Hello,

We fit out response vehicles for police bomb squads and demining teams. Our customers want a robot in the vehicle, so we need a remote-controlled tracked bomb disposal robot with an arm and a gripper. We expect to take 100 a year and can pay about €30,000 each.

It will work in houses, in stations and on broken ground. It has to pass a doorway of 800 mm clear width, climb stairs of 30° with 180 mm risers, and drive at 1.4 m/s or more on the flat. Leaving the arm out of the count, it may be 1.05 m long at most, to fit its bay. It may weigh 90 kg at most, because four people carry it when the vehicle can't get near.

The arm must pick up 6 kg from the floor 1.1 m ahead of the tracks and lift it to a height of 1.1 m. It should grip things up to 150 mm wide and turn them. Our customers also own tools of their own, so the wrist must end in the standard flange ISO 9409-1-50-4-M6: four M6 on a 50 mm circle, with a 31.5 mm pilot. If the power fails or someone presses the emergency stop, the robot must not lower its load, let go of it or roll away.

We need two hours of mixed work from a charge. Our chargers are for 48 V lithium packs, and the crew must be able to change packs in the field. Rain and dust are normal, so please design for IP54.

The operator uses our console. He needs to see ahead, astern and along the tool. The link is by radio, or by an Ethernet cable with an M12 D-coded plug when radio is jammed.

Please tell us how you would build it, and where you see risks.

Kind regards

**Design reasoning**

## What a riser and 6 kg ask for

I count on 80 kg. On a 30° stair that needs 80 × 9.81 × sin 30° = 392 N of thrust. With the belt's cord at 121 mm radius, each of two drive wheels gives 24 N m.

The 180 mm riser is harder: it is higher than any axle I can fit at a sensible wheel size. The load is the other hard case. At 1.1 m ahead, I estimate that 6 kg brings the centre of mass slightly past the front axle.

## Where the arm stands, and what keeps the nose down

| Choice | Taken | What loses, and why |
|---|---|---|
| Getting onto a stair | Powered tracked flippers on the front axle | Plain tracks: the axle is 135 mm up, so a 180 mm riser meets the belt above its middle |
| Place of the arm | Turret over the front axle, batteries in the tail | Turret at mid-wheelbase: 320 mm further back, floor reach drops from 1.24 to 0.92 m |
| Boom | Telescopic, 202 mm stroke | Fixed at its shut length it reaches 1.04 m; fixed at full length it carries about 12 kg of head, forearm and gripper 0.2 m further out in every pose |
| Shoulder | Two linear actuators | The elbow's worm drive gives 170 N m; about 235 is needed |
| Gears of turret, elbow, flippers | One bought worm set | Strain wave gears have less play, but cost more and need a brake to hold |

The wheelbase is 640 mm. Laid forward in line with the tracks, the flippers stretch the contact to 1,070 mm. Nosings lie 180 / sin 30° = 360 mm apart, so two always carry. Folded back beside the tracks, the flippers add no length. Set on the floor ahead, they are the arm's outriggers.

## Each axis against its load

| Axis | Needs | Has |
|---|---|---|
| Track, each | 24 N m on the stair | 28 rated, 70 peak |
| Flippers, pair | Raising the nose, mass over the front axle: 80 × 9.81 × 640/1,070 × 0.43 = 202 N m | 300 |
| Turret | Arm and load across a 15° slope: about 55 N m | 170 |
| Shoulder | Load 6 × 9.81 × 1.59 = 94 N m, arm about 140 | 2 × 2,500 N × 62 mm = 310 at the lowest boom angle; rated 290 |
| Telescope | About 430 N, mostly friction | 650 |
| Elbow | Load 39 N m, forearm and gripper 17 | 170 |
| Wrist | 6 kg held 200 mm off the axis: 12 N m | 8 × 40/18 = 17.8; rated 17 |
| Grip | 59 N of weight | 250 N a jaw; at friction 0.3, 150 N |

The telescope's friction comes from 117 N m of overhang on a bush and a piston 130 mm apart. The same moment puts 11 MPa into the 60 × 2.5 mm slide tube, so strength doesn't set its wall.

## One worm set, three joints

The set has 63 mm centres and a ratio of 30:1. Its lead angle of 4.9° holds the load without power. Turret and elbow each have a 15 N m gearmotor; at 45% efficiency, 15 × 30 × 0.45 = 202 N m.

The flippers get 30 N m. They also hit kerbs, so their wheel sits on a cone clutch that should slip at 450 N m. The worm's thrust is then 450 / 0.045 = 10 kN, which one tapered bearing takes in each direction. Turret and flippers share one case design. At the elbow the head itself is the case, which saves a housing at the far end of the arm.

Actuators and lead screws lock themselves. But the screws of telescope and grip have a lead angle of 5.2°, steeper than the worm's, and their motors have no brake. Before release I must show that shaking doesn't turn them back, or choose motors with brakes. The track and wrist motors have brakes, and so do the worm sets' motors, in case shaking makes a worm creep.

## Pieces for a hundred robots

At this volume and price I avoid moulds and castings. Apart from the circuit boards, all that we make comes from plate, bar, sheet, box section or a powder printer.

| Pieces | Material | Process, and what it asks |
|---|---|---|
| Hull sides, deck, bulkhead | 6061-T6 | Milled from plate; pocket corners with a cutter's radius |
| Floor and hatch; end plates | 6061-T6; 5052-H32 | Laser-cut, flat, 2 to 3 mm |
| Track, idler and flipper wheels | 6061-T6 | Turned, then milled from both faces |
| Worm cases, head | 6061-T6 | Milled from a block; the worm's bore in line |
| Boom, slide, forearm | 6061-T6 box section | Sawn and drilled, the forearm's opening milled; milled pieces plug the ends |
| Flipper plates, turret plate, links, jaws | 7075-T6 | Milled from plate |
| Drive and elbow shafts, roll gears, clutch hub | 42CrMo4 | Turned; splines and teeth hobbed |
| Telescope bush and piston, rollers, camera housings | Acetal | Milled or turned |
| Battery cradle, radio and motor covers, junction box, gripper shells | PA12 | Printed; most have holes for tapping screws |
| Door, hatch and cover gaskets | Closed-cell foam | Cut from 3 mm sheet, squeezed to 2 |

Bought parts include motors, worm sets, actuators, tracks, bearings, encoders, slip rings, cameras, radio and packs.

## Power, signals and water

Two 48 V, 8 Ah packs hold 768 Wh, or 384 W for two hours. The stop button opens the contactor's coil circuit; the drive rail drops and the brakes close.

A slip ring takes power, CAN and video through the turret. From there the arm cable runs through an energy chain on the boom to the head, and another cable goes on in an outside loop to the forearm. A second slip ring serves the gripper. Four cameras look ahead, astern, along the gripper and from the side of the head.

Hatch and forearm cover are only 2 mm thick and would bow over solid rubber, so they lie on foam. The gripper's linkage stays open. Its motor and bearings are sealed, and its screw and guide rods are stainless.

## Building it, and changing a track or a pack

1. Fit the electrics to the floor. Add the lower bars, the floor's rib and the bulkhead, then the left side with the flippers' worm box, the right side, and the rib that bears the packs.
2. Fit drives, rollers and wheels. Slide each drive 10 mm forward, lift the track on and jack it back. A worn track is changed the same way, once the flipper's belt is off.
3. Add the flippers, the end plates, the deck with its turret drive, and the hatch.
4. Add turret plate, boom, head, chain, forearm and gripper.
5. Slide the packs in from astern. Their door has six M5 screws, so a change takes a key and a minute or two. I accept that for a flat, evenly squeezed seal.

## Verdicts

| Target | Verdict |
|---|---|
| 800 mm doorway | Met: 683 mm over the hub caps |
| Length 1.05 m | Met: 910 mm |
| 90 kg | To be weighed: I budgeted 70, and the pieces add up to about 80 |
| 1.4 m/s | 1.6 m/s at the motors' rated speed; to be tested |
| 30° stairs | Rated torque has a sixth in hand, before the belts' losses and without a load in the gripper; climbing, grip and balance to be tested |
| 6 kg from the floor at 1.1 m | Reach met at 1.24 m ahead of the main tracks; balance to be tested, flippers down ahead |
| Lift to 1.1 m | Height met: 1.23 m at the jaws, boom run out and forearm level; balance to be tested, flippers down ahead |
| 150 mm grip | Met: about 170 mm |
| Tool flange | Met: four M6, the pilot, and a 6 mm hole for the locating pin. The flange is 11 mm thick and keeps 4 behind the pilot, which is thus 7 deep; a flange of 8 would leave it 4, and miss the standard's 6 by 2 |
| Holds without power | Provided on every axis, but at telescope and grip by the screw alone, which is still to be proved under shaking; to be tested |
| Two hours, IP54 | To be tested |
| 48 V packs, changed in the field | Met, with a key. Your chargers' end voltage, current and plug are still to be matched to the packs and to the charging input, which is fused at 10 A |
| Views, radio and cable link | Provided; to be tested with your console |
| €30,000 | Not costed; the shared worm set, bought actuators and absence of moulds serve it |

Besides the unproven hold of the telescope's and grip's screws, three weak spots remain:

- **Tipping.** The joints allow poses that tip the robot. Sideways at full reach with 6 kg, I estimate the centre of mass 255 mm out, past the track's edge at 246. With the flippers stowed, the boom run out and 6 kg held about 0.9 m ahead of the axle, I estimate a margin under 20 mm; at full reach it is gone. The controller must refuse such moves; that software is specified, not written.
- **Mass.** It is above my budget, which leaves about 10 kg for additions.
- **Foam joints.** The gaps under hatch and forearm cover are set by depth gauge, so they depend on care in assembly. They need 2 mm spacers round the screws, like the bosses in the battery door; these aren't in the model yet.

design.py (build123d, millimetres) builds the pieces and their assembly, and ends with product, the parts list, where each made piece names the folder of its shop programs. Its other words: bodies: what moves as one, the first standing still; joins: how the copies of a body hold; joints: a tree, each at 0 in the pose drawn; stops: copies that meet at the end of a range; loops: pins that close a linkage; couples: gears, screws, belts and cables; rolls: how it runs on the floor; cables: drawn only; order: each copy with the way it comes from, and how far; show: about six seconds of the product at work; along: threaded on before the wire is fixed; yearly: how many are made in a year; spec: the ratings, loads, sizes and flows of such a product; drives: what moves each axis; tools: tool points with their payload. Part 1 of 6:

FILE: design.py
"""Tracked bomb disposal robot: two tracks, two flippers, and a telescopic arm with a parallel gripper."""

from collections import defaultdict
from contextlib import contextmanager
from functools import cache
from itertools import accumulate
from math import acos, asin, atan2, cos, degrees, dist, pi, radians, sin, tan

from build123d import *


# ---------------------------------------------------------------- sizes

UP, DOWN, LEFT, RIGHT, AFT, AHEAD = (0, 0, 1), (0, 0, -1), (1, 0, 0), (-1, 0, 0), (0, 1, 0), (0, -1, 0)
PLUS_X, MINUS_X, PLUS_Y, MINUS_Y = LEFT, RIGHT, AFT, AHEAD
SIDES = (1, -1)
SLIP = 0.04  # off the diameter of a pilot
LEAD_IN = 0.5
SEAT_6003, SEAT_6005, SEAT_6006, SEAT_6008, SEAT_6001 = 34.98, 46.98, 54.98, 67.98, 27.96  # N7, and tighter in acetal
JOURNAL_D, PIN_HOLE = 25.01, 7.98  # k5 in a 6005; reamed under size for a dowel pin
DOWEL_D, DOWEL_L, DOWEL_TIGHT, DOWEL_FREE = 4, 12, 3.98, 4.02
GROMMET_D, WIDE_GROMMET_D = 10, 20  # holes that pass a cable's plug

# Metric screws: pitch, clearance hole, counterbore, cap head, button head, countersunk head
PITCH = {3: 0.5, 4: 0.7, 5: 0.8, 6: 1, 8: 1.25, 10: 1.5}
CORE = {3: 2.5, 4: 3.3, 5: 4.2, 6: 5, 8: 6.8, 10: 8.5}
CLEAR = {3: 3.4, 4: 4.5, 5: 5.5, 6: 6.6, 8: 9, 10: 11}
COUNTERBORE = {3: 6.5, 4: 8, 5: 10, 6: 11, 8: 15}
CAP_HEAD = {3: 5.5, 4: 7, 5: 8.5, 6: 10, 8: 13}
BUTTON_HEAD = {3: (5.7, 1.65), 4: (7.6, 2.2), 5: (9.5, 2.75), 6: (10.5, 3.3)}
SUNK_HEAD = {3: 6.72, 4: 8.96, 5: 11.2, 6: 13.44, 8: 17.92}
TAPPING_CORE = 3.1  # for a tapping screw of 3.9 in nylon
# Bearings: bore, outside, width, outside of the inner ring
BEARINGS = {"6001": (12, 28, 8, 17), "7001": (12, 28, 8, 17), "6003": (17, 35, 10, 22.5), "6005": (25, 47, 12, 32), "6006": (30, 55, 13, 38), "6008": (40, 68, 15, 49), "32004": (20, 42, 15, 28)}
THRUST_LANDS = {"7001": 21, "32004": 34}  # the inner ring at its back face, where the rings meet on a cone
# Parallel keys to DIN 6885 by shaft: width, height, depth in the shaft, depth in the hub
KEYS = {8: (2, 2, 1.2, 1), 12: (4, 4, 2.5, 1.8), 20: (6, 6, 3.5, 2.8), 22: (6, 6, 3.5, 2.8), 25: (8, 7, 4, 3.3)}
KEY_L, CLUTCH_KEY_L, FLIPPER_KEY_L = 22, 40, 30
SPLINE_MODULE, SPLINE_TEETH, SPLINE_D, SPLINE_L = 1, 28, 29.4, 21  # hobbed to a gear's full depth in place of DIN 5480


def ring(d, count, z=0, first=0):
    """Points on a bolt circle about Z."""
    return [(d / 2 * cos(a), d / 2 * sin(a), z) for a in (radians(first + 360 * k / count) for k in range(count))]


def grid(xs, ys, zs):
    return [(x, y, z) for x in xs for y in ys for z in zs]


def both(*values):
    return [s * v for v in values for s in SIDES]


def level(points, z):
    return [(p[0], p[1], z) for p in points]


def mirrored(half):
    """An outline that is symmetric about X, from its half with y > 0."""
    return [*half, *((x, -y, *r) for x, y, *r in reversed(half))]


# Hull
HULL_HALF, HULL_FRONT, HULL_REAR, HULL_BOTTOM, HULL_TOP = 155, -80, 720, 78, 256
SIDE_T, END_T, FLOOR_T, DECK_T, HATCH_T, BAR, POCKET_DEPTH = 8, 2.5, 3, 8, 2, 12, 6
GASKET_T, GASKET_GAP = 2, 1.6  # as cut, and squeezed by a fifth
FOAM_T, FOAM_GAP = 3, 2  # under the door and the thin covers: as cut, and squeezed by a third
GASKET_SINK, FOAM_SINK = (GASKET_GAP - GASKET_T) / 2, (FOAM_GAP - FOAM_T) / 2
COVER_HALF, INSIDE_HALF, SEAM_X = HULL_HALF + 2, HULL_HALF - SIDE_T, HULL_HALF - SIDE_T / 2
DECK_Z, HATCH_Z = HULL_TOP + DECK_T, HULL_TOP + FOAM_GAP + HATCH_T
DECK_END, BULKHEAD_T = 240, 8
BULKHEAD_Y = DECK_END - BULKHEAD_T / 2
BAR_FACE_X, BAR_EDGE_X = range(-123, 124, 41), both(50, 100)
BAR_Y = (HULL_FRONT + BAR / 2, DECK_END + BAR / 2, HULL_REAR - BAR / 2)
BAR_Z = (HULL_BOTTOM + BAR / 2, HULL_TOP - BAR / 2)
END_SCREW_Z, BULKHEAD_SCREW_Z, BULKHEAD_DOWEL_Z = (85, 140, 195, 250), (110, 224), (92, 240)
RIB_T, RIB_H, RIB_SCREW_Z = 8, 20, both(5)
FLOOR_RIB, BEARER = (0, 451, HULL_BOTTOM + RIB_H / 2), (0, 562, 166)  # one rib backs the belly, and one bears the battery cradle
FLOOR_SCREW_Y, DECK_SCREW_Y, HATCH_SCREW_Y = range(-50, 700, 148), (-40, 40, 140, 215), range(265, 700, 86)
SIDE_POCKETS = (  # y0, y1, z0, z1
    (68, 186, 93, 243), (192, 226, 99, 243), (246, 368, 93, 243), (374, 406, 93, 171), (374, 406, 188, 243), (412, 447, 99, 243), (455, 558, 93, 243), (566, 704, 182, 243), (-64, 60, 176, 243))
DECK_POCKET = ((144, 84), (144, 108), (128, 108), (128, 132), (144, 132), (144, 184))  # its left edge; a full band runs from the turret to both sides
DECK_FRONT_POCKETS = ((60, 48, (114, -24)), (50, 48, (-119, -24)))
HANDLE_D, HANDLE_X, HANDLE_BEND, HANDLE_THREAD = 12, 139, 20, 12
FRONT_HANDLE, REAR_HANDLE = (-60, 180, 40), (485, 215, 34)  # first leg, span, height of the grip's middle
LAMP_X, LAMP_Z, LAMP_D, LAMP_L, LENS_D, LENS_T = 112, 210, 50, 40, 46, 3
LAMP_SCREWS = ring(34, 3, first=90)
CAMERA_D, CAMERA_L, CAMERA_Z, REAR_CAMERA_Z, CAMERA_BOX = 22, 22, 208, 139, (42, 50, 40)
CAMERA_SCREWS = [(14, -18, 0), (-14, 14, 0)]
SWITCH_AT, STOP_AT, CHARGER_AT, TETHER_AT = (112, 205), (-112, 290), (40, 108), (-40, 108)
PANEL_HOLE, TETHER_HOLE, SOCKET_DEPTH = 22, 16, 20
RADIO_AT, RADIO_COVER, RADIO_BOSS = (40, 597), (128, 204, 35), 10
RADIO_COVER_SCREWS, RADIO_SCREWS, RADIO_CABLES = grid(both(54), both(92), [0]), grid(both(42), both(50), [0]), grid((-27, -9, 9, 27), [-88], [0])

# Electrics in the hull
BATTERY, BATTERY_X, BATTERY_Y, BATTERY_Z = (116, 48, 240), 68, 486.5, 210  # the packs lie in the tail, over the track motors, where they weigh against the arm; y is their front end
BATTERY_AT = grid(both(BATTERY_X), [BATTERY_Y], [BATTERY_Z])
CRADLE_WALL, CRADLE_END, CRADLE_PLAY, CRADLE_FEET, CRADLE_LUGS = 2.5, 7.5, 0.5, both(100), grid(both(30, 105), [170], [0])
CRADLE_SEAT, DOCK_SEAT = BATTERY_Z - BATTERY[1] / 2 - 6, 3.5  # the screws of its feet and of the docks lie sunk, well clear of the packs
DOCK, DOCK_NOSE, DOCK_SCREWS = (60, 28, 22), (30, 14, 10), grid(both(23), [0], [0])
DOOR, DOORWAY, DOOR_RIM, DOOR_SKIN, DOOR_BOSS, DOOR_SCREWS, CLINCH_HOLE = (292, 70, 8), (120, 50), 2, 2, 8, grid((-136, 0, 136), both(18), [0]), 6.4
BATTERY_PAD = (90, 20)  # squeezed by a third when the door's rim meets the plate
SERVO, SERVO_AT, SERVO_SCREWS = (76, 110, 32), grid(both(45), [512], [HULL_BOTTOM]), grid(both(28), both(45), [0])
FUSES, FUSES_AT, FUSES_SCREWS = (90, 44, 34), (0, 272, HULL_BOTTOM), grid(both(36), [0], [0])
COMBINER, COMBINER_AT, COMBINER_SCREWS = (96, 56, 26), (0, 332, HULL_BOTTOM), grid(both(40), [0], [0])
CHOPPER, CHOPPER_AT, CHOPPER_SCREWS = (64, 40, 24), (0, 404, HULL_BOTTOM), grid(both(26), [0], [0])
RESISTOR, RESISTOR_AT, RESISTOR_SCREWS = (58, 66, 24), (114, 412, HULL_BOTTOM), grid([0], both(28), [0])  # the floor is its heat sink
TRAY, TRAY_AT, TRAY_MOUNTS, MOUNT_H = (280, 170, 2), (0, 138), grid(both(130), both(75), [0]), 15
TRAY_Z = HULL_BOTTOM + MOUNT_H + TRAY[2]
BOARD_T, BOARD_CORNER, BOARD_HOLE, STANDOFF_D, STANDOFF_L = 1.6, 2, 3.2, 4.2, 10
MAIN_BOARD, MAIN_BOARD_AT, MAIN_BOARD_HOLES = (130, 90), (52, 32), grid(both(60), both(40), [0])
AXIS_BOARD, AXIS_BOARD_HOLES = (90, 60), grid(both(41), both(26), [0])
TURRET_BOARD, TURRET_BOARD_HOLES = (58, 50), grid(both(25), both(21), [0])
HEAD_BOARD, HEAD_BOARD_HOLES, LID_T = (42, 54), grid(both(17), both(23), [0]), 2
CONVERTER, CONVERTER_AT, CONVERTER_SCREWS = (74, 52, 22), (60, -47), grid(both(30), [0], [0])
CONTACTOR, CONTACTOR_AT, CONTACTOR_SCREWS = (64, 44, 52), (-75, 40), grid(both(26), [0], [0])

RADIO, SOCKET_D, SOCKET_H = (100, 120, 26), 12, 7

# Sockets of the bought units and of the boards
DOCK_SOCKETS = {"out": (0, 0, DOCK[2])}
COMBINER_SOCKETS = {name: (x, y, COMBINER[2]) for name, x, y in (("plus", 17, 16), ("minus", -17, 16), ("charger", 0, 16), ("left pack", 36, 16), ("right pack", -36, 16))}
CHOPPER_SOCKETS, RESISTOR_SOCKETS = {"in": (8, -8, CHOPPER[2]), "out": (22, 8, CHOPPER[2])}, {"in": (0, 0, RESISTOR[2])}
SERVO_SOCKETS = {"motor": (0, -15, SERVO[2]), "bus": (24, -30, SERVO[2]), "power": (0, -42, SERVO[2])}
FUSES_SOCKETS = {name: (x, y, FUSES[2]) for name, x, y in (
    ("contactor in", -37, -11), ("contactor out", -23, -11), ("converter", -8, -11), ("board", 10, -11), ("switch out", 23, -11), ("switch in", 37, -11),
    ("right drive", -34, 11), ("minus", -17, 11), ("chopper", 0, 11), ("plus", 17, 11), ("left drive", 34, 11))}
CONVERTER_SOCKETS = {"in": (-24, 0, CONVERTER[2]), "out": (24, 0, CONVERTER[2])}
CONTACTOR_SOCKETS = {"in": (-22, 12, CONTACTOR[2]), "out": (22, 12, CONTACTOR[2]), "coil": (20, -12, CONTACTOR[2])}
RADIO_SOCKETS = {name: (hole[0], -RADIO[1] / 2, 14) for name, hole in zip(("tether", "rear camera", "board", "front camera"), RADIO_CABLES)}
MAIN_SOCKETS = {
    "power": (-40, 35), "coil": (-20, 37), "left track": (-6, 37), "right track": (9, 37), "radio": (28, 37), "stop": (46, 37), "turret": (-56, 15), "flippers": (-56, -8),
    "arm": (-42, -35), "arm signals": (-23, -37), "24 V": (-7, -36), "turret encoder": (9, -37), "flipper encoder": (25, -37), "right lamp": (38, -37), "left lamp": (49, -37)}
AXIS_SOCKETS = {"motor 1": (-26, 21), "motor 2": (0, 21), "motor 3": (26, 21), "camera": (-27, -23), "home": (-14, -23), "in": (22, -21)}
TURRET_SOCKETS = {"ring": (8, 15), "ring signals": (8, -17), "arm": (-10, 15), "arm signals": (-22, 0), "left lift": (7, -3), "right lift": (-7, -3), "telescope": (-12, -17), "encoder": (22, 5)}
HEAD_SOCKETS = {"arm": (-6, -10.5), "arm signals": (4, 0), "elbow": (-6, 2.5), "forearm": (-6, 17), "side camera": (4, -17.5), "encoder": (4, 17)}

# Running gear: z runs outward from the hull's side
AXLE_Z, WHEELBASE = 135, 640
TOOTH_PITCH, WHEEL_TEETH, TIP_TEETH, CORD = 20, 38, 18, 2
WHEEL_R, TIP_R = (round(n * TOOTH_PITCH / 2 / pi - CORD, 2) for n in (WHEEL_TEETH, TIP_TEETH))
BELT_T, CLEAT, TOOTH_R, GROOVE_R, GUIDE = 9, (22, 7), 4.5, 5.2, (10, 5)
TRACK_W, TRACK_MID, FLIPPER_W, FLIPPER_MID = 78, 52, 54, 123
RIM_R, RIM_RIB, GUIDE_R, GUIDE_SLOT, SPOKES, SPOKE_W = 110, (99, 4), 113.4, 12, 5, 16  # the rib: its inner radius, and its thickness
WHEEL_FACE, WHEEL_W, WHEEL_WEB, WHEEL_BORE, WHEEL_PILOT, FLIPPER_WEB = 90, 54, 76, 62, 61.85, (97, 107)
WHEEL_HUB, WHEEL_SCREWS = 80, ring(88, SPOKES, first=90)
DRIVE_HUB_D, DRIVE_HUB_PILOT, DRIVE_HUB_SCREWS = 60, 36, ring(48, SPOKES, first=90)  # a key reaches the drive's screws past this hub, between the spokes
IDLER_BEARINGS, SPINDLE_END, SPINDLE_PILOT, SPINDLE_SCREWS = (40, 121), 147, 44, ring(60, 6)
DRIVE_BEARINGS, DRIVE_PILOT, DRIVE_SCREWS, DRIVE_HUB = (-4, 42), 60, ring(70, 4, first=45), (66.5, 96)
DRIVE_BARREL, SEAL_SLEEVE = 56, (30, 25, 12.5)  # the hub is clamped through the sleeve and the outer bearing onto the shaft's collar
DRIVE_KEYS, DRIVE_STUB = (-20, 81), [z - 0.5 for z in DRIVE_HUB]
DRIVE_SOCKET, DRIVE_END_GAP = 27, 1  # the gearmotor's hollow output is this deep under its flange, and the shaft stands clear of its floor
DRIVE_TAIL = DRIVE_END_GAP - DRIVE_SOCKET - SIDE_T
ROLLER_D, ROLLER_W, CARRIER_T, CARRIER_REACH, CARRIER_HOLES = 50, 34, 12, 45, both(13)
ROLLER_RISE = WHEEL_R - GUIDE[1] - ROLLER_D / 2
ROLLERS = ((215, -1), (425, -1), (390, 1))  # y, and below or above the axles
DRIVE_FLANGE, DRIVE_SKIRT, JACK_REACH, JACK_HOLES = 86, (112, 2.5), 73, both(12)
JACK, TRACK_JACK = (12, 6), (22, 15)  # height of the block, and of its screw: beside the hull a socket spanner needs that room
DRIVE_TRAVEL = (-10, 8)  # the drive slides along the side: 20 of slack lifts the track's rib over a rim, and 16 of stretch is taken up
FLIPPER_L, FLIPPER_DROOP = 435.37, 180 / WHEEL_TEETH  # a belt of 72 teeth; half a tooth below level
OUTRIGGERS = 193.1  # the turn that sets the flippers' tips on the floor ahead
FLIPPER_PLATE_Z, FLIPPER_PLATE_T, FLIPPER_NOSE, FLIPPER_END = 151, 12, 85, (378, 36)
FLIPPER_WINDOW, FLIPPER_SCREWS = ((112, 35), (325, 7)), [(u, s * v, 0) for u, v in ((200, 48), (258, 40), (316, 32)) for s in SIDES]
FORK_Z, FORK_T, FORK_TRAVEL, FORK_JACK, FORK_CROTCH = 117, 12, (-2, 6), 356, 366
TIP_HOUSING_D, TIP_FLANGE, TIP_SCREWS, TIP_SPACER_L, TIP_WEB = 44, (64, 4), ring(54, 4, first=45), 14, (18, 23)
TIP_HALF = TIP_SPACER_L / 2 + BEARINGS["6003"][2]
FLIPPER_NOTCH, FLIPPER_SEAT, FLIPPER_RECESS = 64, 3, 2  # the plate's end is hollowed round the tip wheel, and its screws and window lie sunk
FLIPPER_HUB, FLIPPER_HUB_D, FLIPPER_HUB_SCREWS = (149, 179), 78, ring(62, 6)
HUB_WASHER, HUB_CAP_T, HUB_CAP_SCREWS = (36, 5.5), 7.5, ring(65, 6, first=30)
SHAFT_D, FLIPPER_SHAFT_HALF = 25, HULL_HALF + FLIPPER_HUB[1]

# Worm set of flippers, turret and elbow: Z is the wheel's axis, X the worm's. By DIN 3996 the throated wheel has 440 MPa on its flanks at 170 N m and 580 at 300,
# where CuAl10Ni bears 660, and 34 and 61 MPa of shear at its roots, where it bears 128
WORM_CENTRES, WORM_TEETH, WORM_D, WORM_HALF, WORM_BEARING, WORM_NECK, WORM_JOURNAL = 63, 30, 35, 22, 29, 25, 20.02
WORM_WHEEL_D, WORM_WHEEL_W, WORM_HUB, WORM_HUB_D, WORM_ROOM = 98, 22, (-13, 20), 38, 100
WORM_END, WORM_SOCKET_L = WORM_BEARING + BEARINGS["32004"][2], 28
SHIM_T, WORM_SHIM, WHEEL_SHIM, WHEEL_PLAY = 1, (41.8, 36), (38, 30), 0.2  # laminated rings, sold 1.5 thick and peeled to suit the measured gap
WORM_GEARHEAD, FLIPPER_GEARHEAD = (42, 70), (52, 85)
CASE_HALF, CASE_T, CASE_WALL, CASE_EAR = 50, 56, 4, 9
CASE_SCREWS, CASE_DOWELS = [*grid(both(44), [-44], [0]), *grid(both(59), [18], [0])], grid(both(30), [80], [0])
CLUTCH_HUB, CLUTCH_CONE, CLUTCH_ANGLE, CLUTCH_THREAD, CLUTCH_SPRING = (WORM_HUB[0], CASE_T / 2), 68, 10, 40, (80, 41, 4, 4.9)  # the spring: outside, bore, thickness, fitted height
CLUTCH_NUT_Z, CLUTCH_KEY_Z, FLIPPER_BOX_X = WORM_WHEEL_W / 2 + CLUTCH_SPRING[3], CLUTCH_HUB[0] + CLUTCH_KEY_L / 2, INSIDE_HALF - CASE_T / 2
CIRCLIP, CIRCLIP_Z = (23.9, 1.2), FLIPPER_BOX_X + CLUTCH_HUB[1]  # DIN 471: groove and thickness
FLANGE_SCREWS, FLANGE_T, WORM_MOTOR_SCREWS = grid(both(21.5), both(21.5), [0]), 8, ring(32, 4)
ROTOR_L, ROTOR_SCREW_Z = 15, 12
ENCODER_D, ENCODER_T, ENCODER_SCREWS, DRUM_SCREWS = 68, 12, ring(60, 3, first=90), ring(60, 3, first=270)

# Turret
BASE_AF, BASE_H, BASE_COLLAR, BASE_PILOT, BASE_SCREWS = 150, 22, (136, 4), 96, ring(142, 8, first=22.5)
RING_D, RING_BORE, RING_H, RING_Z = 120, 55, 15, DECK_Z + 8  # crossed roller ring RU85
RING_OUTER_SCREWS, RING_INNER_SCREWS = ring(105, 8), ring(65, 8, first=22.5)
TURRET_FLANGE, TURRET_BORE, TURRET_PLATE_T, TURRET_Z = (76, 4), 18, 12, 300
TURRET_TOP = RING_Z + RING_H + TURRET_FLANGE[1]
CAPSULE_D, CAPSULE_Z, CAPSULE_FLANGE, CAPSULE_SCREWS, CAPSULE_ROTOR = 25, (-38, 6), (44, 3), ring(35, 3, first=30), (13, 14)  # the slip ring, from the shaft's top
STAY_LEG, STAY_T, STAY_SLOT = 9, 3, 8.5
JUNCTION, JUNCTION_AT, JUNCTION_WALL, JUNCTION_LID_SCREWS = (80, 60, 80), (0, 218, 347), 2, grid(both(35), both(25), [0])  # behind the shoulder; the place is the middle of its lid
JUNCTION_CABLES = {"arm": (-1, 153, 362), "telescope": (-1, 153, 333), "right lift": (-1, 175, 343), "left lift": (1, 175, 343), "encoder": (1, 153, 352)}  # side, y, z
HOOD_D, HOOD_H, DUCT_HALF, RISER_L, RISER_TOP, HOOD_EAR = 82, 8, 14, 16, 335, 3  # the hood over the slip ring, and its duct under the boom
HOOD_SCREWS = [(0, -45, 0), *grid(both(18), (48, 106), [0])]
TURRET_OUTLINE = ((34, -77), (88, -60), (88, -22), (57, 40), (57, 114))
TURRET_WHEEL_Z, TURRET_SPLINE_Z = HULL_TOP - CASE_T / 2, WORM_HUB[0] + 1
SHOULDER_Y, SHOULDER_Z, CHEEK_X, CHEEK_T, DRUM_D, DRUM_L, DRUM_CABLE = 95, 352, 42, 14, 80, 44, 24
CHEEK_SCREW_Y = (62, 83, 104)
LIFT_X, LIFT_FOOT, LIFT_EYE, LIFT_PIN, LIFT_EYE_W = 67, (-45, 323), (412, 25), 12, 16
CLEVIS_SCREWS = grid((-16, 12.5), both(10), [0])
LIFT_BODY, LIFT_SHUT, LIFT_STROKE = 243, 277, 150

# Boom: X runs along it from the shoulder, Y to the left, Z upward
BOOM_ANGLE, BOOM, BOOM_WALL, BOOM_START, BOOM_END = 34, 80, 2, 42, 606
BOOM_IN = BOOM - 2 * BOOM_WALL
ROOT_SCREWS, ROOT_END, ROOT_SET_SCREWS = [(x, z) for x in (54, 72) for z in both(17)], 80, grid([0], both(32), [0])
SADDLE, SADDLE_T, NUT_PLATE = (388, 440), 7, (46, 34, 6)
SADDLE_SCREWS = [(x, z) for x in (397, 431) for z in (-26, -4)]
BUSH_L, BUSH_SCREWS, STRIP, STRIP_SCREWS = 46, (576, 590), (465, 560), (474, 512, 550)
WIPER_SCREWS, WIPER_FRAME_T, BOOM_DRAIN = ring(68, 4), 2, (30, 0, -BOOM / 2)
BUSH_HALF, INSERT = BOOM_IN / 2 - 0.1, (5, 5.7)
MOTOR_WALL, MOTOR_WALL_T, PISTON, PISTON_PLUG = 196, 10, (240, 263), 30
SLIDE, SLIDE_WALL, SLIDE_PLAY, NECK, NECK_FLOOR = 60, 2.5, 0.25, (616, 658), 644
SLIDE_IN = SLIDE - 2 * SLIDE_WALL
HEAD_X, HEAD_Z, HEAD_HALF, HEAD_SEAM, HEAD_EDGE, ELBOW = (668, 784), (-34, 118), 52, 30, 3, (730, 20)
HEAD_WHEEL_Y = -4
WORM_PLUG = (32, 7)  # the end cover that shuts the anvil's way to the worm's far bearing, under the name plate
PISTON_SCREWS, NECK_SCREWS = [(PISTON[1] + 16, z) for z in both(17)], [(NECK[1] - x, z) for x in (8, 30) for z in both(19)]
NECK_BOLTS, LID_SCREWS = grid([0], both(15), both(8)), [(676, -26), (776, -26), (700, 111), (776, 111)]
NAME_PLATE = (80, 134, 1)
MOTOR_COVER, MOTOR_COVER_Z, MOTOR_COVER_SCREWS, COVER_TAB = 474, (43, 119), grid([0], both(46), (52, 100)), 9
SIDE_CAMERA, SIDE_CAMERA_SCREWS, SIDE_CAMERA_FOOT = ((707, 745), 116, (32, 19, 66)), ((715, 55), (737, 55)), 8
CHAIN_W, CHAIN_H, CHAIN_PITCH, CHAIN_DUCT, TROUGH, TROUGH_SCREWS, TROUGH_T = 40, 19, 17, (34, 13), (236, 466), (260, 450), 3
CHAIN_TURNS, CHAIN_LIMIT, CHAIN_RUN = (0,) * 7 + (31.2,) * 6, 36, 12  # at each pin that turns, from the fixed end; the most that a pin turns; links of the upper run, which stays straight
CHAIN_HEADINGS, CHAIN_SPANS = list(accumulate(CHAIN_TURNS)), [CHAIN_PITCH] * (len(CHAIN_TURNS) - 1) + [CHAIN_RUN * CHAIN_PITCH]
CHAIN_STEPS = [Vector(-cos(radians(a)), 0, sin(radians(a))) * span for a, span in zip(CHAIN_HEADINGS, CHAIN_SPANS)]
CHAIN_PINS = list(accumulate(CHAIN_STEPS, initial=Vector(MOTOR_COVER - CHAIN_PITCH - sum(step.X for step in CHAIN_STEPS), 0, BOOM / 2 + TROUGH_T + CHAIN_H / 2)))
CHAIN_ANCHOR, CHAIN_END, ARM_CABLE_D, ARM_CABLE_Y = CHAIN_PINS[0].X, CHAIN_PINS[-1].Z, 8, (-36.5, 12.5)  # the cable lies beside the trough, and comes back in the chain
ANCHOR_SCREWS, ANCHOR_T, CHAIN_SEAL = (398, 412), 4, (42, 20)
COVER_WALL, COVER_LID, COVER_LID_AT, COVER_LID_SCREWS, HEAD_BOARD_AT = 2, (64, 74), (507, -BOOM / 2, 81), grid(both(27), both(32), [0]), (1, 0)

# Lead screw drive of telescope and gripper: Z runs from the motor toward the nut
SCREW_D, SCREW_LEAD, SCREW_HOUSING_L, SCREW_HOUSING_SCREWS = 12, 3, 26, ring(46, 4, first=45)
SMALL_MOTOR_SCREWS, SMALL_MOTOR_L, SMALL_SHAFT_L = ring(26, 4), 100, 24
NUT_D, NUT_FLANGE, NUT_SCREWS = 18, 8, grid(both(15), [0], [0])
SCREW_HUB_L, SCREW_HUB_PIN, SCREW_STUB, SMALL_SHAFT_FLAT, CROSS_PIN_L = 25.5, 19.5, 14.5, 3.5, 11.5

# Forearm and gripper: X runs along them from the elbow, Y to the left, Z toward the camera on top
FOREARM_ANGLE, FOREARM_Y, FOREARM_X, FOREARM_Z, FOREARM_HALF, FOREARM_WALL = 65, -98, (-48, 210), (-38, 82), 40, 3
FOREARM_MID, LIP = sum(FOREARM_Z) / 2, 3
ELBOW_SCREWS, ELBOW_FLANGE = ring(46, 6), (60, 8)
DOUBLER, DOUBLER_SCREWS = (70, 112, 6), [(x, z) for x in both(28) for z in (-27, 30, 71)]
ACCESS, ACCESS_LID, ACCESS_AT, ACCESS_SCREWS = (84, 94), (103, 104), (13, 20), grid(both(46.5), both(40), [0])
TOP_CAP_SCREWS, ROLL_SCREWS = [(-42, z) for z in (-10, 54)], [(x, z) for x in (181, 202) for z in (-29, 71)]
ROLL_FACE, ROLL_BACK, ROLL_BEARINGS = FOREARM_X[1] + LIP, 174, (177, 199)
RETAINER_T, ROLL_SEAL, ROLL_SHOULDER = 3, (40, 30, 4), ROLL_BEARINGS[1] + BEARINGS["6005"][2]
ROLL_MODULE, ROLL_TEETH, ROLL_GEAR_W, ROLL_BACKLASH = 1.25, (40, 18), 14, 0.1
ROLL_CENTRES, BRIDGE_H = ROLL_MODULE * sum(ROLL_TEETH) / 2, 30
RETAINER_SCREWS, BRIDGE_SCREWS = grid(both(26), both(26), [0]), [*grid([44], both(27), [0]), *grid([-26], both(17), [0])]
SLIP_RING_SCREWS, BRIDGE_DOWELS, HOME_SWITCH, HOME_SWITCH_L = grid([0], both(17), [0]), grid([27], both(27), [0]), (-19, 0), 25
PINION_BUSH, PINION_JOURNAL_L = (15, 17, 20), 21
WRIST_FLANGE, WRIST_SCREWS, WRIST_PILOT, WRIST_PILOT_DEPTH, WRIST_PIN = (217, 228), ring(50, 4, first=45), 31.5, 7, (6.01, 8)  # ISO 9409-1-50-4-M6; the pin's hole is reamed to H7
PALM_FACE = 225  # the gripper's face on the wrist's flange, in the gripper's own X
WRIST_CAMERA, WRIST_CAMERA_SCREWS = ((176, 214), 30, 46), [(192, y, 0) for y in both(22)]
LINK_T, PALM_GAP, PALM_T, PIN_D, EYE_R = 24, 24.4, 4, 8, 9
PALM_TOP, POST_END, GRIP_WALL, NOSE_X = PALM_GAP / 2 + PALM_T, 253, 352, 470
CRANK_PIVOT, LINK_PIVOT, LINK_REACH, LEVER_END, ROD_PIN = (440, 92), (458, 52), (110, -21), (468, 132), (296, 66)
CRANK_TIP, LINK_TIP = ((x + LINK_REACH[0], y + LINK_REACH[1]) for x, y in (CRANK_PIVOT, LINK_PIVOT))
CROSSHEAD_L, ROD_T, JAW_T, JAW_ROOT, JAW_TIP, PAD_T, PAD_START, PAD_SCREWS = 16, 12, 34, 582, 700, 9, 596, (614, 660)
FACING_T, PAD_SEAT = 4, 14.5
JAW_WINDOWS = (((593, PAD_SEAT), (696, PAD_SEAT), (696, 31.5), (630, 54.5), (630, 32), (593, 32)), ((586, 37), (626, 37), (626, 57), (594, 75), (586, 75)), ((564, 74), (581, 48), (581, 74)))
GRIP_STROKE = ROD_PIN[0] - CROSSHEAD_L / 2 - POST_END
GUIDE_ROD_Y, GUIDE_ROD_L, CROSSHEAD_LEG = 36, 108, (45, 15)  # the legs: reach ahead of the pins, and width
PALM_SCREWS = [*grid([246], both(24), [0]), *grid([GRIP_WALL - MOTOR_WALL_T / 2], both(45, 53), [0]), *grid([NOSE_X], both(13), [0])]
SHELL_WALL, SHELL_SEAT, SHELL_SCREWS = 2, 4.6, [*grid([252], both(34), [0]), *grid([405], both(58), [0])]
SHELL_ROWS = (  # x, half width, half width of the ridge, height of the ridge, height of the shoulder
    (236, 51, 34, 35, 25), (268, 55, 36, 37, 26), (300, 60, 38, 39, 26), (332, 66, 40, 41, 26), (362, 75, 42, 42, 26), (388, 87, 42, 43, 26), (408, 101, 39, 43, 28),
    (425, 112, 31, 42, 30), (440, 105, 24, 41, 27), (451, 84, 20, 40, 24), (461, 60, 18, 39, 22), (474, 44, 16, 34, 20), (487, 35, 14, 22, 14))

# ---------------------------------------------------------------- features

ON_TOP, BELOW = (Align.CENTER, Align.CENTER, Align.MIN), (Align.CENTER, Align.CENTER, Align.MAX)


def frame(origin, z=UP, x=None):
    return Plane(origin, x_dir=x, z_dir=z).location


def block(xs, ys, zs, mode=Mode.ADD):
    with Locations(tuple(sum(v) / 2 for v in (xs, ys, zs))):
        Box(*(abs(b - a) for a, b in (xs, ys, zs)), mode=mode)


def boss(points, out, d, height):
    with Locations(*(frame(p, out) for p in points)):
        Cylinder(d / 2, height, align=ON_TOP)


def holes(points, out, d, depth, lead_in=0):
    """Holes from points on a face whose outward direction is out."""
    with Locations(*(frame(p, out) for p in points)):
        Cylinder(d / 2, depth, align=BELOW, mode=Mode.SUBTRACT)
        if lead_in:
            Cone(d / 2, d / 2 + lead_in, lead_in, align=BELOW, mode=Mode.SUBTRACT)


def tapped(points, out, m, depth):
    """Blind threads, drilled three pitches deeper."""
    holes(points, out, m, depth)
    holes(points, out, CORE[m], depth + 3 * PITCH[m])


def counterbored(points, out, m, depth, head=None):
    holes(points, out, CLEAR[m], depth)
    holes(points, out, COUNTERBORE[m], head or m + 0.5)


def countersunk(points, out, m, depth):
    holes(points, out, CLEAR[m], depth, (SUNK_HEAD[m] - CLEAR[m]) / 2)


def rounded(width, height, radius, at=(0, 0), plane=Plane.XY):
    with BuildSketch(plane) as sketch, Locations(at):
        RectangleRounded(width, height, radius)
    return sketch.sketch


def outline(corners, plane=Plane.XY):
    """A polygon; a corner's third number is its radius."""
    points = [c[:2] for c in corners]
    clockwise = sum(a[0] * b[1] - a[1] * b[0] for a, b in zip(points, points[1:] + points[:1])) < 0
    with BuildSketch(plane) as sketch:
        Polygon(*(points[::-1] if clockwise else points), align=None)
        for x, y, *radius in corners:
            if radius:
                fillet(sketch.vertices().sort_by_distance((x, y, 0))[0], radius[0])
    return sketch.sketch


def pocket(corners, radius, plane=Plane.XY):
    """An outline, given anticlockwise, whose corners have room for a cutter."""
    turns = [(b[0] - a[0]) * (c[1] - b[1]) - (b[1] - a[1]) * (c[0] - b[0]) for a, b, c in zip([corners[-1], *corners], corners, [*corners[1:], corners[0]])]
    return outline([(*corner, radius) if turn > 0 else corner for corner, turn in zip(corners, turns)], plane)


def half_section(*corners):
    """The section of a turned piece: (diameter, z) at each corner; a third number is its chamfer."""
    points, spots = [], [Vector(c[0] / 2, c[1]) for c in corners]
    for k, (corner, spot) in enumerate(zip(corners, spots)):
        neighbours = (spots[k - 1], spots[(k + 1) % len(spots)])
        points += [spot + (n - spot).normalized() * corner[2] for n in neighbours] if corner[2:] else [spot]
    return outline([(p.X, p.Y) for p in points], Plane.XZ)


def sleeve(outside, bore, length, edge=0.3):
    with BuildPart() as part:
        revolve(half_section((bore, 0, edge), (outside, 0, edge), (outside, length, edge), (bore, length, edge)), Axis.Z)
    return part.part


def key_seat(d, z, length=KEY_L, sides=(1,)):
    """A key's pocket on the +X side of a shaft along Z, or on both sides."""
    width, _, deep, _ = KEYS[d]
    for s in sides:
        with BuildSketch(Plane.YZ.offset(s * (d / 2 - deep))) as sketch, Locations((0, z)):
            SlotOverall(length, width, rotation=90)
        extrude(sketch.sketch, s * (deep + 0.5), mode=Mode.SUBTRACT)


def keyway(d, z0, z1, sides=(1,)):
    width, _, _, deep = KEYS[d]
    for s in sides:
        block((0, s * (d / 2 + deep)), both(width / 2), (z0, z1), Mode.SUBTRACT)


def gear_outline(module, teeth, backlash):
    """Involute teeth of 20 degrees, one of them on +X."""
    pitch, pressure = module * teeth / 2, radians(20)
    base, tip, root = pitch * cos(pressure), pitch + module, pitch - 1.25 * module
    involute = lambda r: tan(acos(min(base / r, 1))) - acos(min(base / r, 1))
    half = lambda r: (pi * module / 2 - backlash) / 2 / pitch + involute(pitch) - involute(r)
    start = max(base, root)
    radii = [start + (tip - start) * f for f in (0, 0.15, 0.4, 0.7, 1)]
    at = lambda r, a: (r * cos(a), r * sin(a))
    with BuildSketch() as sketch:
        with BuildLine():
            for k in range(teeth):
                a, step = 2 * pi * k / teeth, 2 * pi / teeth
                for s in SIDES:
                    Spline(*(at(r, a + s * half(r)) for r in radii))
                    if start > root:
                        Line(at(root, a + s * half(start)), at(start, a + s * half(start)))
                ThreePointArc(at(tip, a - half(tip)), at(tip, a), at(tip, a + half(tip)))
                ThreePointArc(at(root, a + half(start)), at(root, a + step / 2), at(root, a + step - half(start)))
        make_face()
    return sketch.sketch


def spline(z):
    """The gaps between a shaft's teeth, from z upward."""
    with BuildSketch(Plane.XY.offset(z)) as gaps:
        Circle(SPLINE_D / 2 + 1)
        add(gear_outline(SPLINE_MODULE, SPLINE_TEETH, 0), mode=Mode.SUBTRACT)
    extrude(gaps.sketch, SPLINE_L, mode=Mode.SUBTRACT)


def dowel_holes(points, out, d):
    holes(points, out, d, DOWEL_L / 2 + 2)


def flatted(d, flat):
    """The section of a small motor's shaft."""
    with BuildSketch() as sketch:
        Circle(d / 2)
        with Locations((flat + 1, 0)):
            Rectangle(2, d, mode=Mode.SUBTRACT)
    return sketch.sketch


# ---------------------------------------------------------------- hull


def on_side(points, y, x):
    """A pattern about an axle, on the side's face at x."""
    return [(x, y + p[0], AXLE_Z + p[1]) for p in points]


def carrier_screws(y, way, x):
    return grid([x], [y + v for v in CARRIER_HOLES], [AXLE_Z + way * (ROLLER_RISE - CARRIER_REACH)])


def cross_screws(x):
    """Through a side, into the ends of the bulkhead and the ribs."""
    return [*grid([x], [BULKHEAD_Y], BULKHEAD_SCREW_Z), *((x, y, z + v) for _, y, z in (FLOOR_RIB, BEARER) for v in RIB_SCREW_Z)]


def hull_side(s):
    """x = 0 is the outer face, which looks toward s."""
    out, inward = (s, 0, 0), (-s, 0, 0)
    with BuildPart() as part:
        block((0, -s * SIDE_T), (HULL_FRONT, HULL_REAR), (HULL_BOTTOM, HULL_TOP))
        for y0, y1, z0, z1 in SIDE_POCKETS[:-1] if s > 0 else SIDE_POCKETS:
            extrude(rounded(y1 - y0, z1 - z0, 12, ((y0 + y1) / 2, (z0 + z1) / 2), Plane.YZ.offset(-s * SIDE_T)), s * POCKET_DEPTH, mode=Mode.SUBTRACT)
        holes([(0, 0, AXLE_Z)], out, SPINDLE_PILOT, SIDE_T, LEAD_IN)
        travel = DRIVE_TRAVEL[1] - DRIVE_TRAVEL[0]
        with BuildSketch(Plane.YZ), Locations((WHEELBASE + sum(DRIVE_TRAVEL) / 2, AXLE_Z)):  # the drive's pilot and screws slide in this window
            SlotCenterToCenter(travel, DRIVE_PILOT)
            with Locations(*((y, 0) for y in both(DRIVE_SCREWS[0][0]))):
                RectangleRounded(travel + CLEAR[6], 2 * DRIVE_SCREWS[0][1] + CLEAR[6], CLEAR[6] / 2)
        extrude(amount=-s * SIDE_T, mode=Mode.SUBTRACT)
        holes(on_side(SPINDLE_SCREWS, 0, 0), out, 6, SIDE_T)
        holes([p for y, way in ROLLERS for p in carrier_screws(y, way, 0)], out, 6, SIDE_T)
        holes(grid([0], [WHEELBASE - JACK_REACH], [AXLE_Z + v for v in JACK_HOLES]), out, 5, SIDE_T)
        holes(cross_screws(0), out, CLEAR[4], SIDE_T)
        dowel_holes(grid([-s * SIDE_T], [BULKHEAD_Y], BULKHEAD_DOWEL_Z), inward, DOWEL_FREE)
        if s > 0:
            holes(on_side(CASE_SCREWS, 0, -SIDE_T), inward, 6, SIDE_T)
            dowel_holes(on_side(CASE_DOWELS, 0, -SIDE_T), inward, DOWEL_FREE)
        seam = [-s * SIDE_T / 2]
        tapped(grid(seam, [*DECK_SCREW_Y, *HATCH_SCREW_Y], [HULL_TOP]), UP, 4, 10)
        tapped(grid(seam, FLOOR_SCREW_Y, [HULL_BOTTOM]), DOWN, 4, 11)
        tapped(grid(seam, [HULL_FRONT], END_SCREW_Z), AHEAD, 4, 11)
        tapped(grid(seam, [HULL_REAR], END_SCREW_Z), AFT, 4, 11)
    return part.part


def make_left_side():
    return hull_side(1)


def make_right_side():
    return hull_side(-1)


def make_cross_bar():
    with BuildPart() as part:
        Box(2 * INSIDE_HALF, BAR, BAR)
        holes(grid(BAR_FACE_X, [BAR / 2], [0]), AFT, 4, BAR)
        holes(grid(BAR_EDGE_X, [0], [BAR / 2]), UP, 4, BAR)
    return part.part


def make_rib():
    with BuildPart() as part:
        Box(2 * INSIDE_HALF, RIB_T, RIB_H)
        tapped(grid(BAR_EDGE_X, [0], [-RIB_H / 2]), DOWN, 4, 10)
        for s in SIDES:
            tapped(grid([s * INSIDE_HALF], [0], RIB_SCREW_Z), (s, 0, 0), 4, 10)
    return part.part


def make_bulkhead():
    half = BULKHEAD_T / 2
    with BuildPart() as part:
        block(both(INSIDE_HALF), both(half), (HULL_BOTTOM, HULL_TOP))
        for x in both(69):
            extrude(rounded(126, 146, 15, (x, 167), Plane.XZ), half, both=True, mode=Mode.SUBTRACT)
        holes(grid(BAR_FACE_X, [half], BAR_Z[1:]), AFT, CLEAR[4], BULKHEAD_T)
        tapped(grid(BAR_EDGE_X, [0], [HULL_TOP]), UP, 4, 10)
        tapped(grid(BAR_EDGE_X, [0], [HULL_BOTTOM]), DOWN, 4, 11)
        for s in SIDES:
            tapped(grid([s * INSIDE_HALF], [0], BULKHEAD_SCREW_Z), (s, 0, 0), 4, 10)
            dowel_holes(grid([s * INSIDE_HALF], [0], BULKHEAD_DOWEL_Z), (s, 0, 0), DOWEL_TIGHT)
    return part.part


def shifted(points, by, z=0):
    return [(p[0] + by[0], p[1] + by[1], z) for p in points]


END_SCREWS = [*grid(BAR_FACE_X, BAR_Z, [END_T]), *grid(both(SEAM_X), END_SCREW_Z, [END_T])]
FLOOR_SCREWS = [*grid(both(SEAM_X), FLOOR_SCREW_Y, [0]), *grid(BAR_EDGE_X, (BAR_Y[0], BULKHEAD_Y, FLOOR_RIB[1], BAR_Y[2]), [0])]
DECK_SCREWS = [*grid(both(SEAM_X), DECK_SCREW_Y, [0]), *grid(BAR_EDGE_X, (BAR_Y[0], BULKHEAD_Y), [0])]
HATCH_SCREWS = [*grid(both(SEAM_X), HATCH_SCREW_Y, [0]), *grid(BAR_EDGE_X, BAR_Y[1:], [0])]
FLOOR_UNITS = [*(("Track drive", at, SERVO_SCREWS) for at in SERVO_AT), ("Fuse block", FUSES_AT, FUSES_SCREWS), ("Pack combiner", COMBINER_AT, COMBINER_SCREWS),
               ("Brake chopper", CHOPPER_AT, CHOPPER_SCREWS), ("Brake resistor", RESISTOR_AT, RESISTOR_SCREWS)]
UNIT_SCREWS = [p for _, at, feet in FLOOR_UNITS for p in shifted(feet, at)]


def handle_feet(handle, z):
    return grid(both(HANDLE_X), (handle[0], handle[0] + handle[1]), [z])


def end_plate(top, camera):
    """The plate's y is the hull's z."""
    block(both(COVER_HALF), (HULL_BOTTOM - FLOOR_T, top), (0, END_T))
    holes([*END_SCREWS, *shifted(CAMERA_SCREWS, (0, camera), END_T)], UP, CLEAR[4], END_T)
    holes([(0, camera, END_T)], UP, GROMMET_D, END_T)


def make_front_plate():
    with BuildPart() as part:
        end_plate(DECK_Z, CAMERA_Z)
        for x in both(LAMP_X):
            holes([(x, LAMP_Z, END_T)], UP, GROMMET_D, END_T)
            holes(shifted(LAMP_SCREWS, (x, LAMP_Z), END_T), UP, CLEAR[4], END_T)
    return part.part


def make_rear_plate():
    with BuildPart() as part:
        end_plate(HATCH_Z, REAR_CAMERA_Z)
        for at, d in ((CHARGER_AT, PANEL_HOLE), (TETHER_AT, TETHER_HOLE)):
            holes([(*at, 0)], DOWN, d + 0.4, END_T)
        for x in both(BATTERY_X):
            extrude(rounded(*DOORWAY, 4, (x, BATTERY_Z)), END_T, mode=Mode.SUBTRACT)
        holes(shifted(DOOR_SCREWS, (0, BATTERY_Z)), DOWN, CLINCH_HOLE, END_T)
        holes(CRADLE_LUGS, DOWN, CLEAR[4], END_T)
    return part.part


def make_floor():
    with BuildPart() as part:
        block(both(HULL_HALF), (HULL_FRONT, HULL_REAR), (0, FLOOR_T))
        holes([*FLOOR_SCREWS, *UNIT_SCREWS, *shifted(TRAY_MOUNTS, TRAY_AT)], DOWN, CLEAR[4], FLOOR_T)
    return part.part


def make_deck():
    with BuildPart() as part:
        block(both(COVER_HALF), (HULL_FRONT, DECK_END), (0, DECK_T))
        corners = [*DECK_POCKET, (92, 184), (92, 230), (-144, 230), *((-x, y) for x, y in DECK_POCKET[-2::-1])]
        extrude(outline([(x, y, 5.5) for x, y in corners]), POCKET_DEPTH, mode=Mode.SUBTRACT)
        for width, length, at in DECK_FRONT_POCKETS:
            extrude(rounded(width, length, 9, at), POCKET_DEPTH, mode=Mode.SUBTRACT)
        holes([(0, 0, DECK_T)], UP, BASE_PILOT, DECK_T)
        holes(level([SWITCH_AT], DECK_T), UP, PANEL_HOLE + 0.4, DECK_T)
        holes(DECK_SCREWS, DOWN, CLEAR[4], DECK_T)
        holes([(-y, x, 0) for x, y, _ in CASE_SCREWS], DOWN, 6, DECK_T)
        dowel_holes([(-y, x, 0) for x, y, _ in CASE_DOWELS], DOWN, DOWEL_FREE)
        countersunk(BASE_SCREWS, DOWN, 5, DECK_T)
        countersunk(handle_feet(FRONT_HANDLE, 0), DOWN, 6, DECK_T)
    return part.part


def make_hatch():
    with BuildPart() as part:
        block(both(COVER_HALF), (DECK_END + 0.5, HULL_REAR), (0, HATCH_T))
        holes([*HATCH_SCREWS, *shifted(RADIO_SCREWS, RADIO_AT), *shifted(RADIO_COVER_SCREWS, RADIO_AT)], DOWN, CLEAR[4], HATCH_T)
        holes(handle_feet(REAR_HANDLE, 0), DOWN, CLEAR[6], HATCH_T)
        holes(shifted(RADIO_CABLES, RADIO_AT), DOWN, GROMMET_D, HATCH_T)
        holes([(*STOP_AT, 0)], DOWN, PANEL_HOLE + 0.4, HATCH_T)
    return part.part


def inside_door_rim(play=0):
    return rounded(*(v - 2 * (DOOR_RIM + play) for v in DOOR[:2]), 6)


def make_battery_door():
    """It stands upright on the rear plate. Rim and bosses, at z = 0, set the squeeze; the frame behind the gasket keeps it flat."""
    with BuildPart() as part:
        extrude(rounded(*DOOR[:2], 8), DOOR[2])
        extrude(inside_door_rim(), FOAM_GAP, mode=Mode.SUBTRACT)
        for x in both(BATTERY_X):
            extrude(rounded(*DOORWAY, 6, (x, 0)), DOOR[2] - DOOR_SKIN, mode=Mode.SUBTRACT)
        boss(DOOR_SCREWS, UP, DOOR_BOSS, FOAM_GAP)
        holes(DOOR_SCREWS, DOWN, CLEAR[5], DOOR[2])
    return part.part


def make_door_gasket():
    with BuildPart() as part:
        extrude(inside_door_rim(0.3), FOAM_T)
        for x in both(BATTERY_X):
            extrude(rounded(*DOORWAY, 6, (x, 0)), FOAM_T, mode=Mode.SUBTRACT)
        holes(DOOR_SCREWS, DOWN, DOOR_BOSS + 0.2, FOAM_T)
    return part.part


def make_door_pad():
    """It presses a pack onto its dock."""
    with BuildPart() as part:
        extrude(rounded(*BATTERY_PAD, 4), FOAM_T)
    return part.part

def make_battery_cradle():
    """Two open shafts that lead the packs from the doorway onto their docks. It hangs between the bearer and the rear plate, clear of floor and motors."""
    half, floor, front = BATTERY[0] / 2 + CRADLE_PLAY, BATTERY_Z - BATTERY[1] / 2, BATTERY_Y - CRADLE_END + DOCK_SEAT
    roof, under, (_, bearer, foot) = floor + BATTERY[1] + CRADLE_PLAY, floor - CRADLE_WALL, BEARER
    with BuildPart() as part:
        block(both(BATTERY_X + half + CRADLE_WALL), (front, HULL_REAR), (under, roof + CRADLE_WALL))
        block(both(BATTERY_X - half - CRADLE_WALL), (BATTERY_Y, HULL_REAR), (floor, HULL_TOP), Mode.SUBTRACT)
        waist = [(BATTERY_Y + 12, HULL_TOP), (BATTERY_Y + 12, roof), (BATTERY_Y + 40, floor + 14, 8), (HULL_REAR - 16, floor + 14, 8), (HULL_REAR - 16, HULL_TOP)]
        extrude(outline(waist, Plane.YZ), INSIDE_HALF, both=True, mode=Mode.SUBTRACT)
        for x, _, z in BATTERY_AT:
            block((x - half, x + half), (BATTERY_Y, HULL_REAR), (floor, roof), Mode.SUBTRACT)
            for y0, y1 in ((BATTERY_Y + 10, bearer - 12), (bearer + 12, HULL_REAR - 18)):
                extrude(rounded(2 * half - 22, y1 - y0, 8, (x, (y0 + y1) / 2), Plane.XY.offset(under)), CRADLE_WALL, mode=Mode.SUBTRACT)
            extrude(rounded(DOCK[0] + 4, DOCK[1] + 4, 4, (x, z), Plane.XZ.offset(-BATTERY_Y)), CRADLE_END)
            extrude(rounded(DOCK_NOSE[0] + 0.6, DOCK_NOSE[1] + 0.6, 3, (x, z), Plane.XZ.offset(-BATTERY_Y)), CRADLE_END, mode=Mode.SUBTRACT)
            holes([(x + p[0], BATTERY_Y, z) for p in DOCK_SCREWS], AFT, 9.6, DOCK_SEAT)
            countersunk([(x + p[0], BATTERY_Y - DOCK_SEAT, z) for p in DOCK_SCREWS], AFT, 4, CRADLE_END)
        for x in (0, *CRADLE_FEET):
            block((x - 12, x + 12), (bearer - 7, bearer + 7), (foot + RIB_H / 2, under))
        counterbored(grid(CRADLE_FEET, [bearer], [floor]), UP, 4, RIB_H, floor - CRADLE_SEAT)
        for x, z, _ in CRADLE_LUGS:
            extrude(outline([(x - 5, z - 5), (x + 5, z - 5), (x + 11, under), (x - 11, under)], Plane.XZ.offset(-HULL_REAR)), 14)
            holes([(x, HULL_REAR, z)], AFT, TAPPING_CORE, 14)
    return part.part


def make_hatch_gasket():
    with BuildPart() as part:
        block(both(COVER_HALF), (DECK_END + 0.5, HULL_REAR), (0, FOAM_T))
        length = HULL_REAR - DECK_END - 2 * BAR
        extrude(rounded(2 * INSIDE_HALF - 2, length, 4, (0, (HULL_REAR + DECK_END) / 2)), FOAM_T, mode=Mode.SUBTRACT)
        holes(HATCH_SCREWS, DOWN, CLEAR[4], FOAM_T)
    return part.part


def make_tray():
    with BuildPart() as part:
        extrude(rounded(*TRAY[:2], 8), TRAY[2])
        extrude(rounded(MAIN_BOARD[0] - 26, MAIN_BOARD[1] - 26, 8, MAIN_BOARD_AT), TRAY[2], mode=Mode.SUBTRACT)
        extrude(rounded(100, 76, 8, (-70, -30)), TRAY[2], mode=Mode.SUBTRACT)
        holes([*TRAY_MOUNTS, *shifted(CONVERTER_SCREWS, CONVERTER_AT), *shifted(CONTACTOR_SCREWS, CONTACTOR_AT)], DOWN, CLEAR[4], TRAY[2])
        holes(shifted(MAIN_BOARD_HOLES, MAIN_BOARD_AT), DOWN, STANDOFF_D, TRAY[2])
    return part.part


def handle(_, span, height):
    with BuildPart() as part:
        with BuildLine() as path:
            FilletPolyline((0, 0, 0), (0, 0, height), (0, span, height), (0, span, 0), radius=HANDLE_BEND)
        with BuildSketch():
            Circle(HANDLE_D / 2)
        sweep(path=path.line)
        tapped([(0, 0, 0), (0, span, 0)], DOWN, 6, HANDLE_THREAD)
    return part.part


def make_front_handle():
    return handle(*FRONT_HANDLE)


def make_rear_handle():
    return handle(*REAR_HANDLE)


def make_lamp_body():
    seat, neck = LAMP_L - LENS_T, LAMP_D - 6
    with BuildPart() as part:
        revolve(half_section((24, 0), (neck, 0, LEAD_IN), (neck, 7), (LAMP_D, 7), (LAMP_D, 11), (neck, 11), (neck, 19), (LAMP_D, 19), (LAMP_D, LAMP_L, 0.8), (LENS_D + 0.2, LAMP_L), (LENS_D + 0.2, seat),
                             (LENS_D - 4, seat), (LENS_D - 4, 22), (24, 22)), Axis.Z)
        tapped(LAMP_SCREWS, DOWN, 4, 9)
    return part.part


def make_lamp_lens():
    with BuildPart() as part:
        Cylinder(LENS_D / 2, LENS_T, align=ON_TOP)
    return part.part


def make_camera_housing():
    width, height, depth = CAMERA_BOX
    with BuildPart() as part:
        with BuildSketch():
            with BuildLine():
                eaves = height / 2 - 5
                Polyline((width / 2, eaves), (width / 2, -height / 2), (-width / 2, -height / 2), (-width / 2, eaves))
                ThreePointArc((-width / 2, eaves), (0, height / 2), (width / 2, eaves))
            make_face()
        extrude(amount=depth)
        extrude(rounded(width - 8, height - 14, 4, (0, -2), Plane.XY.offset(depth)), -3, mode=Mode.SUBTRACT)
        holes([(0, 0, depth - 3)], UP, CAMERA_D + 0.1, CAMERA_L, LEAD_IN)
        holes([(0, 0, 0)], DOWN, 18, depth - 3)
        tapped(CAMERA_SCREWS, DOWN, 4, 9)
        holes([(0, -height / 2, depth - 14)], MINUS_Y, 4, height / 2)
    return part.part


def make_radio_cover():
    width, length, height = RADIO_COVER
    with BuildPart() as part:
        extrude(rounded(width, length, 8), height)
        fillet(part.edges().group_by(Axis.Z)[-1], 7)
        extrude(rounded(width - 6, length - 6, 5), height - 7, mode=Mode.SUBTRACT)
        extrude(rounded(width - 14, length - 14, 4), height - 3, mode=Mode.SUBTRACT)
        block(both(width / 2), both(0.75), (height - 0.8, height), Mode.SUBTRACT)
        feet = level(RADIO_COVER_SCREWS, -FOAM_GAP)  # the bosses stand on the hatch, and set the gasket's squeeze
        boss(feet, UP, RADIO_BOSS, FOAM_GAP + height - 2)
        holes(feet, DOWN, TAPPING_CORE, 14)
    return part.part


def make_radio_gasket():
    width, length, _ = RADIO_COVER
    with BuildPart() as part:
        extrude(rounded(width, length, 8), FOAM_T)
        with BuildSketch():
            RectangleRounded(width - 10, length - 36, 3)
            RectangleRounded(width - 36, length - 10, 3)
        extrude(amount=FOAM_T, mode=Mode.SUBTRACT)
        holes(RADIO_COVER_SCREWS, DOWN, RADIO_BOSS + 0.2, FOAM_T)
    return part.part


def circuit_board(size, screws):
    with BuildPart() as part:
        extrude(rounded(*size, BOARD_CORNER), BOARD_T)
        holes(screws, DOWN, BOARD_HOLE, BOARD_T)
    return part.part


def make_main_board():
    return circuit_board(MAIN_BOARD, MAIN_BOARD_HOLES)


def make_axis_board():
    return circuit_board(AXIS_BOARD, AXIS_BOARD_HOLES)


def make_turret_board():
    return circuit_board(TURRET_BOARD, TURRET_BOARD_HOLES)


def make_head_board():
    return circuit_board(HEAD_BOARD, HEAD_BOARD_HOLES)


# ---------------------------------------------------------------- running gear


def rim_grooves(radius, teeth, first):
    """Diameter and places of the grooves for the track's teeth; first is the angle of one of them."""
    return 2 * GROOVE_R, ring(2 * radius - 1, teeth, first=first)


def rim(face, width, *pattern):
    d, points = rim_grooves(*pattern)
    holes(level(points, face), UP, d, width)


def spoke_windows(hub, z0, z1, through=None):
    """A rib is left inside the rim, from z0 upward."""
    for radius, floor, top in ((RIM_R, z0 + RIM_RIB[1], z1), (RIM_RIB[0], through or z0, z0 + RIM_RIB[1])):
        with BuildSketch(Plane.XY.offset(floor)) as windows:
            Circle(radius)
            Circle(hub / 2, mode=Mode.SUBTRACT)
            with PolarLocations(RIM_R / 2, SPOKES, 90):
                Rectangle(RIM_R + 4, SPOKE_W, mode=Mode.SUBTRACT)
            fillet(windows.vertices(), 9)
        extrude(windows.sketch, top - floor, mode=Mode.SUBTRACT)


def spoke_flutes(start):
    with BuildSketch(Plane.XY.offset(WHEEL_FACE)) as flutes, PolarLocations((RIM_R - 4 + start) / 2, SPOKES, 90):
        SlotOverall(RIM_R - 4 - start, SPOKE_W - 7)
    extrude(flutes.sketch, -6, mode=Mode.SUBTRACT)


def tread(z0, middle, z1):
    """A wheel's outside, from its inner face to its outer, with the groove for the track's rib."""
    return [(2 * WHEEL_R, z0), (2 * WHEEL_R, middle - GUIDE_SLOT / 2), (2 * GUIDE_R, middle - GUIDE_SLOT / 2), (2 * GUIDE_R, middle + GUIDE_SLOT / 2), (2 * WHEEL_R, middle + GUIDE_SLOT / 2), (2 * WHEEL_R, z1)]


def make_track_wheel():
    back = WHEEL_FACE - WHEEL_W
    with BuildPart() as part:
        revolve(half_section(*tread(back, TRACK_MID, WHEEL_FACE), (DRIVE_HUB_PILOT, WHEEL_FACE, LEAD_IN), (DRIVE_HUB_PILOT, WHEEL_WEB), (2 * RIM_R, WHEEL_WEB), (2 * RIM_R, back)), Axis.Z)
        spoke_windows(DRIVE_HUB_D, WHEEL_WEB, WHEEL_FACE)
        spoke_flutes(44)
        rim(WHEEL_FACE, WHEEL_W, WHEEL_R, WHEEL_TEETH, 90)
        holes(level(DRIVE_HUB_SCREWS, WHEEL_FACE), UP, 6, WHEEL_FACE - WHEEL_WEB)
    return part.part


def make_idler_wheel():
    back, seat = WHEEL_FACE - WHEEL_W, IDLER_BEARINGS[0]
    with BuildPart() as part:
        revolve(half_section(*tread(back, TRACK_MID, WHEEL_FACE), (WHEEL_BORE, WHEEL_FACE, LEAD_IN), (WHEEL_BORE, seat + 15), (SEAT_6008, seat + 15), (SEAT_6008, seat, LEAD_IN), (75, seat), (75, WHEEL_WEB),
                             (2 * RIM_R, WHEEL_WEB), (2 * RIM_R, back)), Axis.Z)
        spoke_windows(WHEEL_HUB, WHEEL_WEB, WHEEL_FACE)
        spoke_flutes(55)
        rim(WHEEL_FACE, WHEEL_W, WHEEL_R, WHEEL_TEETH, 90)
        holes(level(WHEEL_SCREWS, WHEEL_FACE), UP, 6, WHEEL_FACE - WHEEL_WEB)
    return part.part
